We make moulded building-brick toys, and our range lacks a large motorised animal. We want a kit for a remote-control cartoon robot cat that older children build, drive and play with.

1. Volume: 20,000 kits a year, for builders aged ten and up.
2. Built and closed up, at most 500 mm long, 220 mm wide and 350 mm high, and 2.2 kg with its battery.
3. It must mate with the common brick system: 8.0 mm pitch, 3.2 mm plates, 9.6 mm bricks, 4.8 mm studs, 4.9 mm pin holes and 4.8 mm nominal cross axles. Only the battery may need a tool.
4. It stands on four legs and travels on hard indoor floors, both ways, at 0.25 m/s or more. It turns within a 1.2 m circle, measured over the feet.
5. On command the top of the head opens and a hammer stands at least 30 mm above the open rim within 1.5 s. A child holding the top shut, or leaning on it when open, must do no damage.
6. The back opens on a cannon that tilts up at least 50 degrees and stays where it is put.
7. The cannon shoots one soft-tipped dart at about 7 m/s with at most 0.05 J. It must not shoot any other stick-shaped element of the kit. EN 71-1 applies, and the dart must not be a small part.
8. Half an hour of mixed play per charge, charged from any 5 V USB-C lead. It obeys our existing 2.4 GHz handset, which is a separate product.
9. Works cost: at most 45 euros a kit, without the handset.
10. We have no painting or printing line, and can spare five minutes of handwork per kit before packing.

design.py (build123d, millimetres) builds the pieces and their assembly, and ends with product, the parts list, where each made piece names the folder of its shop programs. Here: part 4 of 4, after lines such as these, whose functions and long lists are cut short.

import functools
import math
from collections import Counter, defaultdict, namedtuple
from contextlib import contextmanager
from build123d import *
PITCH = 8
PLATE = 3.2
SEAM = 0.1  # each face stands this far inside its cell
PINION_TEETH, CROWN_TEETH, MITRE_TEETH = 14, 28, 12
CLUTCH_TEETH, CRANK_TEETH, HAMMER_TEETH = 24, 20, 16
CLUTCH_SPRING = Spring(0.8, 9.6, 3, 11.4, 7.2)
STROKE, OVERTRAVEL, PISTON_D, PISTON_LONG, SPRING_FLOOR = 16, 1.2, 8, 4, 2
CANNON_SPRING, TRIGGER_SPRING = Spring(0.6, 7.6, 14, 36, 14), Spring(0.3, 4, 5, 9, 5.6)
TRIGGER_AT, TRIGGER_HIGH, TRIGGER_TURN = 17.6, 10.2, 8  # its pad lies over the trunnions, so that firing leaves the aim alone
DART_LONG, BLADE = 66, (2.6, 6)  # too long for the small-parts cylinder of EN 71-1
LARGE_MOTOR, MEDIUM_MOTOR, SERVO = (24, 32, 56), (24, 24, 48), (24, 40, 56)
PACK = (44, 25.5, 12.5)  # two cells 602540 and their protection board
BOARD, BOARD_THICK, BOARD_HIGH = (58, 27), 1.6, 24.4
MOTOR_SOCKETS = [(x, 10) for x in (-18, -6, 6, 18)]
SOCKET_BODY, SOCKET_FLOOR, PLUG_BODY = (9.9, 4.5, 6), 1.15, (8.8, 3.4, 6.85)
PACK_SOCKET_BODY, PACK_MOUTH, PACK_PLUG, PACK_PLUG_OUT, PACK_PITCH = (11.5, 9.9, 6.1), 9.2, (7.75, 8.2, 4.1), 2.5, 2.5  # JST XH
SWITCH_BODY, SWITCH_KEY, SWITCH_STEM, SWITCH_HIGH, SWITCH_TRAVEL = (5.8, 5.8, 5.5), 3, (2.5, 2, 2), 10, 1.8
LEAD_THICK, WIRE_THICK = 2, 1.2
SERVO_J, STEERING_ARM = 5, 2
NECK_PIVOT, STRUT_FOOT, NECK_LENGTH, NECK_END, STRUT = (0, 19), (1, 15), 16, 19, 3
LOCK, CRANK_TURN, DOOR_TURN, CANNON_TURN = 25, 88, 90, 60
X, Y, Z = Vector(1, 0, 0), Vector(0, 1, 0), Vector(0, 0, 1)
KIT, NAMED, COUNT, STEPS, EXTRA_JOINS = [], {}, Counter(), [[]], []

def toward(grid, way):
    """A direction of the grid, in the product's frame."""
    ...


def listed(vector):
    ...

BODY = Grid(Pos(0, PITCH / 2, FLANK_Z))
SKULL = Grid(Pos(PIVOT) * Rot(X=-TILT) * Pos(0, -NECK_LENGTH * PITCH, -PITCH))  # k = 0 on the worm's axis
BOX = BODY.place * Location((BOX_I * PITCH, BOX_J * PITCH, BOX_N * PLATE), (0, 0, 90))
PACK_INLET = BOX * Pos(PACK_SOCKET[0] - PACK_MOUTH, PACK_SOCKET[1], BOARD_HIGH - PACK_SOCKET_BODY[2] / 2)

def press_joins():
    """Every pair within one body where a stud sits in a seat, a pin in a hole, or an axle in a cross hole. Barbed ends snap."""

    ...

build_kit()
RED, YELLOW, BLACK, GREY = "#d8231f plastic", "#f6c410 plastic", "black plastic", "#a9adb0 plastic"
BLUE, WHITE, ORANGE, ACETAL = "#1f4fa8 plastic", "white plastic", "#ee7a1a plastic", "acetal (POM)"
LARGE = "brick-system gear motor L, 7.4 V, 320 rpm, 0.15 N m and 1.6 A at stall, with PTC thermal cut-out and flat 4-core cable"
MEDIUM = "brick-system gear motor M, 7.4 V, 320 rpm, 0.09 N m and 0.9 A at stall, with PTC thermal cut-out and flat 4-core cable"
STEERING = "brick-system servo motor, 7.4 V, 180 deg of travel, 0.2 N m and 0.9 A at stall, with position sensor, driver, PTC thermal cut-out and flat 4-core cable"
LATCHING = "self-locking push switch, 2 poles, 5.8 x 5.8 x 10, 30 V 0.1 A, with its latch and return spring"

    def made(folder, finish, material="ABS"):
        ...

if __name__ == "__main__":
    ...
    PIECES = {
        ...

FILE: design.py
        "Red half bush": made("half_bush", RED),
        "Yellow half bush": made("half_bush", YELLOW),
        "Red head bow 1x4": made("head_bow_1x4", RED),
        "Red head bow 2x4": made("head_bow_2x4", RED),
        "Red hinge bar left": made("hinge_bar_left", RED),
        "Red hinge bar right": made("hinge_bar_right", RED),
        "Red hinge brick": made("hinge_brick", RED),
        "Red hinge leaf": made("hinge_leaf", RED),
        "Red hinge tile": made("hinge_tile", RED),
        "Black holed brick 1x1": made("holed_brick_1x1", BLACK),
        "Red holed brick 1x1": made("holed_brick_1x1", RED),
        "Red holed brick 1x2": made("holed_brick_1x2", RED),
        "Black holed brick 1x3": made("holed_brick_1x3", BLACK),
        "Red holed brick 1x3": made("holed_brick_1x3", RED),
        "Black holed brick 1x16": made("holed_brick_1x16", BLACK),
        "Black joiner": made("joiner", BLACK),
        "Grey joiner": made("joiner", GREY),
        "Red joiner": made("joiner", RED),
        "Black jumper 3x3": made("jumper_3x3", BLACK),
        "Red knuckle plate": made("knuckle_plate", RED),
        "Black link 4": made("link_4", BLACK),
        "Black link 7": made("link_7", BLACK),
        "Lip tile": made("lip_tile", BLACK),
        "Grey long stud pin": made("long_stud_pin", GREY, ACETAL),
        "Mallet": made("mallet", GREY),
        "Muzzle": made("muzzle", BLACK),
        "Neck wedge side": made("neck_wedge_side", YELLOW),
        "Neck wedge top": made("neck_wedge_top", YELLOW),
        "Black pin 2": made("pin_2", BLACK, ACETAL),
        "Blue pin 2": made("pin_2", BLUE, ACETAL),
        "Black pin 3": made("pin_3", BLACK, ACETAL),
        "Blue pin 3": made("pin_3", BLUE, ACETAL),
        "Grey pin block": made("pin_block", GREY),
        "Pinion": made("pinion", GREY, ACETAL),
        "Black plate 1x1": made("plate_1x1", BLACK),
        "Red plate 1x1": made("plate_1x1", RED),
        "Black plate 1x2": made("plate_1x2", BLACK),
        "Red plate 1x2": made("plate_1x2", RED),
        "Black plate 1x3": made("plate_1x3", BLACK),
        "Red plate 1x3": made("plate_1x3", RED),
        "Yellow plate 1x3": made("plate_1x3", YELLOW),
        "Black plate 1x4": made("plate_1x4", BLACK),
        "Red plate 1x4": made("plate_1x4", RED),
        "Red plate 1x5": made("plate_1x5", RED),
        "Red plate 1x6": made("plate_1x6", RED),
        "Red plate 1x8": made("plate_1x8", RED),
        "Red plate 2x2": made("plate_2x2", RED),
        "Yellow plate 2x2": made("plate_2x2", YELLOW),
        "Red plate 2x3": made("plate_2x3", RED),
        "Yellow plate 2x3": made("plate_2x3", YELLOW),
        "Red plate 2x4": made("plate_2x4", RED),
        "Black plate 2x6": made("plate_2x6", BLACK),
        "Red plate 2x6": made("plate_2x6", RED),
        "Red plate 2x8": made("plate_2x8", RED),
        "Red plate 3x3": made("plate_3x3", RED),
        "Yellow plate 3x3": made("plate_3x3", YELLOW),
        "Red plate 4x8": made("plate_4x8", RED),
        "Plunger": made("plunger", WHITE, ACETAL),
        "Pupil": made("pupil", BLACK),
        "Black quarter plate": made("quarter_plate", BLACK),
        "Yellow quarter plate": made("quarter_plate", YELLOW),
        "Black quarter tile": made("quarter_tile_1x1", BLACK),
        "Red quarter tile": made("quarter_tile", RED),
        "Yellow quarter tile": made("quarter_tile", YELLOW),
        "Receiver board": made("receiver_board", "green", "FR4"),
        "Red ring brick 2x2": made("ring_brick_2x2", RED),
        "Red ring brick 4x4": made("ring_brick_4x4", RED),
        "Black ring tile 2x2": made("ring_tile_2x2", BLACK),
        "Black ring tile 3x3": made("ring_tile_3x3", BLACK),
        "Red ring tile 3x3": made("ring_tile_3x3", RED),
        "Red ring tile 4x4": made("ring_tile_4x4", RED),
        "Yellow shin bow": made("shin_bow", YELLOW),
        "Red side brick 1x1": made("side_brick_1x1", RED),
        "Red side brick 1x2": made("side_brick_1x2", RED),
        "Side gear": made("side_gear", GREY, ACETAL),
        "Red sleeve": made("sleeve", RED),
        "Yellow sleeve": made("sleeve", YELLOW),
        "Red slope 1x2": made("slope_1x2", RED),
        "Red slope 1x3": made("slope_1x3", RED),
        "Spider gear": made("spider_gear", GREY, "PA6"),
        "Yellow stop axle": made("stop_axle", YELLOW, ACETAL),
        "Grey stop axle 4": made("stop_axle_4", GREY, ACETAL),
        "Black stud pin": made("stud_pin", BLACK, ACETAL),
        "White stud pin": made("stud_pin", WHITE, ACETAL),
        "Yellow stud pin": made("stud_pin", YELLOW, ACETAL),
        "Red tall brick 1x4": made("tall_brick_1x4", RED),
        "Red tall side brick 1x1": made("tall_side_brick_1x1", RED),
        "Red tall side brick 1x2": made("tall_side_brick_1x2", RED),
        "Tie rod": made("tie_rod", GREY),
        "Black tile 1x1": made("tile_1x1", BLACK),
        "Red tile 1x1": made("tile_1x1", RED),
        "Black tile 1x2": made("tile_1x2", BLACK),
        "Red tile 1x2": made("tile_1x2", RED),
        "Yellow tile 1x2": made("tile_1x2", YELLOW),
        "Red tile 1x3": made("tile_1x3", RED),
        "Yellow tile 1x3": made("tile_1x3", YELLOW),
        "Red tile 1x4": made("tile_1x4", RED),
        "Yellow tile 1x4": made("tile_1x4", YELLOW),
        "Red tile 1x6": made("tile_1x6", RED),
        "Yellow tile 2x2": made("tile_2x2", YELLOW),
        "Red tile 2x3": made("tile_2x3", RED),
        "Yellow tile 2x3": made("tile_2x3", YELLOW),
        "Red tile 2x4": made("tile_2x4", RED),
        "Red toe bow 1x4": made("toe_bow_1x4", RED),
        "Red toe bow 2x4": made("toe_bow_2x4", RED),
        "Trigger": made("trigger", RED),
        "Trigger spring": made("trigger_spring", "steel", "spring steel"),
        "Turntable ring": made("turntable_ring", YELLOW),
        "Turntable top": made("turntable_top", YELLOW, ACETAL),
        "Tyre": made("tyre", "black rubber", "TPE"),
        "Yellow wedge plate left": made("wedge_plate_left", YELLOW),
        "Yellow wedge plate right": made("wedge_plate_right", YELLOW),
        "Wheel": made("wheel", GREY),
        "Whisker": made("whisker", BLACK, "PP"),
        "Whisker holder": made("whisker_holder", BLACK),
        "Whisker post": made("whisker_post", RED),
        "Worm": made("worm", GREY, "PA6"),
        "Box screw": {"bought": "TAPPING 2.2x9.5"},
        "Cell pack": {"bought": "lithium polymer battery 2S 7.4 V 600 mAh 10C with balancing protection board, thermistor and leads", "finish": "#2a62c9 plastic", "material": "PET", "grams": 31},
        "Charge socket": {"bought": "connector USB Type-C receptacle GT-USB-7051A, upright, 5 V 3 A", "material": "stainless steel 304", "finish": "steel", "grams": 0.6},
        "Friction ring": {"bought": "ORING 4.5x1", "material": "rubber NBR"},
        "Large motor": {"bought": LARGE, "material": "ABS", "finish": GREY, "grams": 40},
        "Large motor output": {"bought": LARGE, "material": "acetal (POM)", "finish": ORANGE, "grams": 2},
        "Medium motor": {"bought": MEDIUM, "material": "ABS", "finish": "#5d6166 plastic", "grams": 29},
        "Medium motor output": {"bought": MEDIUM, "material": "acetal (POM)", "finish": ORANGE, "grams": 2},
        "Motor plug": {"bought": "connector plug JST PHR-4, 4 poles, 2 A", "material": "PA6", "finish": WHITE, "grams": 0.3},
        "Motor socket": {"bought": "connector JST B4B-PH-K, 4 poles, 2 A", "material": "PA6", "finish": WHITE, "grams": 0.3},
        "Pack plug": {"bought": "connector plug JST XHP-3, 3 poles, 3 A", "material": "PA6", "finish": WHITE, "grams": 0.3},
        "Pack socket": {"bought": "connector JST S3B-XH-A, 3 poles, 3 A", "material": "PA6", "finish": WHITE, "grams": 0.5},
        "Servo": {"bought": STEERING, "material": "ABS", "finish": GREY, "grams": 39},
        "Servo output": {"bought": STEERING, "material": "acetal (POM)", "finish": ORANGE, "grams": 2},
        "Switch": {"bought": LATCHING, "material": "PA6", "finish": GREY, "grams": 0.3},
        "Switch key": {"bought": LATCHING, "material": "PA6", "finish": BLACK, "grams": 0.1},
    }

    def named(*labels):
        return [NAMED[label].name for label in labels]

    def at(label):
        return listed(NAMED[label].place.position)

    def joint(name, moves, label, axis, on="frame", kind="hinge", **more):
        return {"name": name, "type": kind, "on": on, "moves": moves, "at": at(label), "axis": listed(axis), **more}

    def spindle(body, label, axis, on="frame"):
        return joint(body, body, label, axis, on)

    def couple(follows, drive, ratio, *labels):
        return {"follows": follows, "drive": drive, "ratio": ratio, "between": named(*labels)}

    def stop(name, value, *labels):
        return {"joint": name, "at": value, "between": named(*labels)}

    def drive(name, motor, rated, peak, speed):
        return {"joint": name, "by": named(motor, f"{motor} output"), "rated": rated, "peak": peak, "speed": speed}

    def lead(d, finish, *points):
        return {"d": d, "finish": finish, "through": [["frame", listed(Vector(point)), listed(Vector(way).normalized())] for point, way in points]}

    def on(place, *point):
        return (place * Pos(*point)).position

    def spring(label, sizes, start, end):
        return {"copy": NAMED[label].name, "from": [start, at(label)], "to": [end, listed(on(NAMED[label].place, 0, 0, sizes.fitted))]}

    SIDES = (("left", 1), ("right", -1))
    SERVO_TURN = round(math.degrees(math.asin(STEERING_ARM * math.sin(math.radians(LOCK)))))
    WHEELS = [f"{name} {end} wheel" for end in ("rear", "front") for name, _ in SIDES]
    WORM_TURN = CRANK_TURN * CLUTCH_TEETH
    DOORS_OPEN = {"left door": DOOR_TURN, "right door": DOOR_TURN}
    FIRED = {**DOORS_OPEN, "cannon": CANNON_TURN, "trigger": TRIGGER_TURN}
    bodies = {"frame": []}
    for copy in KIT:
        bodies.setdefault(copy.body, []).append(copy.name)

    joints = [
        joint("drive", "cage", "cage", X),
        spindle("pinion", "pinion", Z),
        spindle("spider", "spider gear", Y, "cage"),
        joint("steer", "servo crank", "Servo output", Z, range=[-SERVO_TURN, SERVO_TURN]),
        joint("head", "worm", "worm", toward(SKULL, Y), range=[0, WORM_TURN]),
        spindle("lid crank", "clutch gear", -X),
        spindle("hammer", "hammer gear", X),
        spindle("lid", "lid axle", -X),
        spindle("lid link", "crank pin", X, "lid crank"),
        joint("cannon", "cannon", "barrel", -X, range=[0, CANNON_TURN], after=DOORS_OPEN, holds_by=named("left friction ring", "left trunnion brick")),
        joint("trigger", "trigger", "trigger axle", -X, "cannon", range=[0, TRIGGER_TURN], after=DOORS_OPEN),
        joint("shot", "plunger", "plunger", -Y, "cannon", "slide", range=[-OVERTRAVEL, STROKE], after=FIRED, holds_by=named("trigger", "dart")),
        joint("dart", "dart", "dart", -Y, "plunger", "slide", range=[0, DART_LONG], after=FIRED, comes_out=True),
        joint("button", "button", "button", -Z, kind="slide", range=[0, SWITCH_TRAVEL], holds_by=named("switch key", "switch")),
    ]
    couples = [
        couple("pinion", "drive", -CROWN_TEETH / PINION_TEETH, "pinion", "cage"),
        # The differential is given as it runs straight; in a bend the spider turns on its stub, and the half shafts differ
        couple("spider", "drive", 0, "spider gear", "left side gear"),
        # The clutch gear is listed with the crank's body, though it ratchets on its hub at the stops
        couple("lid crank", "head", 1 / CLUTCH_TEETH, "clutch gear", "worm"),
        couple("hammer", "lid crank", CRANK_TEETH / HAMMER_TEETH, "hammer gear", "crank gear"),
    ]
    stops = [
        stop("cannon", 0, "barrel", "lintel"),
        stop("cannon", CANNON_TURN, "barrel", "lintel"),
        stop("lid crank", 0, "clutch hub", "housing"),
        stop("lid crank", CRANK_TURN, "clutch hub", "housing"),
        stop("trigger", 0, "trigger", "barrel"),
        stop("trigger", TRIGGER_TURN, "trigger", "barrel"),
        stop("shot", -OVERTRAVEL, "plunger", "barrel"),
        stop("shot", STROKE, "plunger", "muzzle"),
        stop("dart", 0, "dart", "plunger"),
        stop("button", SWITCH_TRAVEL, "switch key", "switch"),
    ]
    for name, hand in SIDES:
        shaft, idler, wheel, front = (f"{name} {what}" for what in ("half shaft", "idler", "rear wheel", "front wheel"))
        joints += [spindle(body, f"{body} gear", X) for body in (shaft, idler, wheel)]
        joints += [spindle(f"{name} foot", f"{name} turntable", Z), spindle(front, f"{front} rim", X, f"{name} foot")]
        joints.append(joint(f"{name} door", f"{name} door", f"{name} door pin", Y * hand, range=[0, DOOR_TURN], holds_by="hand"))
        couples += [
            couple(shaft, "drive", 1, f"{name} side gear", "spider gear"),
            couple(idler, shaft, -1, f"{idler} gear", f"{shaft} gear"),
            couple(wheel, idler, -1, f"{wheel} gear", f"{idler} gear"),
        ]
        stops += [stop(f"{name} door", value, f"{name} door leaf", f"{name} {rest}") for value, rest in ((0, "door stop"), (DOOR_TURN, "hinge bar"))]
    joints.append(spindle("tie rod", "left rod pin", Z, "left foot"))

    # The cell pack (7.4 V, 6 A at most, with its own protection, balancing and thermistor) plugs into the board, behind a 2 A resettable fuse.
    # The latching button works a MOSFET that switches the one rail. Off, it leaves bridges, ports, servo, regulator and dividers dead.
    # The 3.3 V regulator (50 mA) feeds the controller and the radio. Two dual H-bridges give four ports, each bridge pair limited to 1.5 A:
    # port A the medium motor in the neck (0.9 A), B the servo with its own sensor and driver (0.9 A), D the large motor (1.6 A); C is spare.
    # Each has one flat four-core lead with a keyed plug. The supply pins of the ports share a 1.1 A resettable fuse.
    # The controller reads the bridges' current, and stops them after 2 s of stall, on their fault signal, a flat pack or a lost signal.
    # Any USB-C lead (5 V, 0.6 A) charges the pack at 0.3 A through the board's two-cell charger, which the thermistor stops when hot or cold.
    # The button's second pole allows charging only while the cat is off. The handset is a separate controller, and is left out.
    plugs = [on(BOX, *spot, BOARD_HIGH + BOARD_THICK + SOCKET_FLOOR + PLUG_BODY[2]) for spot in MOTOR_SOCKETS]
    neck = toward(SKULL, Y)

    def over_the_edge(plug):
        """A lead rises between the cannon and the box, and arches down into its plug."""
        reach = Vector(PITCH, 1.5 * PITCH, 0)
        return (plug - reach, Z), (plug - reach / 2 + Z * reach.length / 2, reach), (plug, -Z)

    def pack_lead(finish, k):
        y, end = k * PACK_PITCH - PITCH / 2, on(PACK_INLET, -PACK_PLUG_OUT, k * PACK_PITCH, 0)
        high = BOARD_HIGH - PACK_SOCKET_BODY[2] / 2
        turn = [(on(BOX, -PACK[0] / 2 - x, y, high - z), way) for x, z, way in ((0, PITCH, -Y), (PITCH / 2, PITCH / 2, Z), (0, 0, Y))]
        return lead(WIRE_THICK, finish, *turn, (end, Y))

    cables = [
        lead(LEAD_THICK, "black plastic", (on(NAMED["Medium motor"].place, 0, 0, 2 * SEAM - MEDIUM_MOTOR[2]), neck), (on(SKULL.place, 0, (NECK_LENGTH - 1) * PITCH, 0), neck),
             (on(BODY.place, 0, PITCH, 19 * PLATE), (0, 1, 1)), (on(BODY.place, 2 * PITCH, 3.5 * PITCH, 23 * PLATE), (0, 4, 1)),
             (plugs[0] + (Z - Y) * PITCH, Y), (plugs[0], -Z)),
        lead(LEAD_THICK, "black plastic", (on(NAMED["Servo"].place, 0, SERVO[0] / 2 - SERVO[1] + SEAM, -4 * PITCH), Y),
             (plugs[1] - Vector(1, 2.5, 1.5) * PITCH, Y), *over_the_edge(plugs[1])),
        lead(LEAD_THICK, "black plastic", (on(NAMED["Large motor"].place, 0, LARGE_MOTOR[0] / 2 - LARGE_MOTOR[1] + SEAM, -5 * PITCH), -Y),
             (plugs[3] - Vector(1.25, 0, 2.5) * PITCH, (0, -4, 1)), *over_the_edge(plugs[3])),
        *[pack_lead(finish, k) for finish, k in (("red plastic", -1), ("white plastic", 0), ("black plastic", 1))],
    ]
    product = {
        "name": "Brick-built remote-control cat",
        "yearly": 20000,
        "pieces": PIECES,
        "bodies": bodies,
        "joins": press_joins(),
        "joints": joints,
        "stops": stops,
        "couples": couples,
        "loops": [
            {"between": ["tie rod", "right foot"], "at": at("right rod pin"), "axis": listed(Z)},
            {"between": ["tie rod", "servo crank"], "at": at("servo pin"), "axis": listed(Z), "type": "slot", "along": listed(Y)},
            {"between": ["lid link", "lid"], "at": at("lug pin"), "axis": listed(X)},
        ],
        "springs": [
            spring("spring", CANNON_SPRING, "cannon", "plunger"),
            spring("trigger spring", TRIGGER_SPRING, "cannon", "trigger"),
            spring("clutch spring", CLUTCH_SPRING, "lid crank", "lid crank"),
        ],
        "rolls": {"along": listed(-Y), "wheels": [[wheel, *named(f"{wheel} tyre")] for wheel in WHEELS], "driven_by": "left rear wheel"},
        "drives": [
            drive("drive", "Large motor", 0.1, 0.25, 960),
            drive("steer", "Servo", 0.08, 0.2, 200),
            drive("head", "Medium motor", 0.04, 0.09, 1920),  # at the worm, which holds the lid at rest; it needs 0.012 N m to slip the clutch
        ],
        "cables": cables,
        "order": STEPS[0],
        "show": [
            {"move": {"drive": 360, "steer": SERVO_TURN}, "seconds": 0.6},
            {"move": {"drive": 720, "steer": -SERVO_TURN}, "seconds": 0.8},
            {"move": {"drive": 900, "steer": 0}, "seconds": 0.5},
            {"move": {"head": WORM_TURN}, "seconds": 1.4},
            {"move": DOORS_OPEN, "seconds": 0.5},
            {"move": {"cannon": CANNON_TURN}, "seconds": 0.5},
            {"move": {"trigger": TRIGGER_TURN}, "seconds": 0.2},
            {"move": {"shot": STROKE, "dart": DART_LONG}, "seconds": 0.2},
            {"move": {"head": 0}, "seconds": 1.4},
        ],
        "spec": {
            "size": [192, 439, 312], "grams": 1900, "volts": 7.4, "run_hours": 0.5,
            "work": [
                {"drive": "steer", "by": "motor", "out": "left foot", "travel": 2 * LOCK, "newtons": 40, "rated": 80},
                {"drive": "head", "by": "motor", "out": "hammer", "travel": CRANK_TURN * CRANK_TEETH / HAMMER_TEETH, "newtons": 40, "rated": 40},
            ],
        },
    }
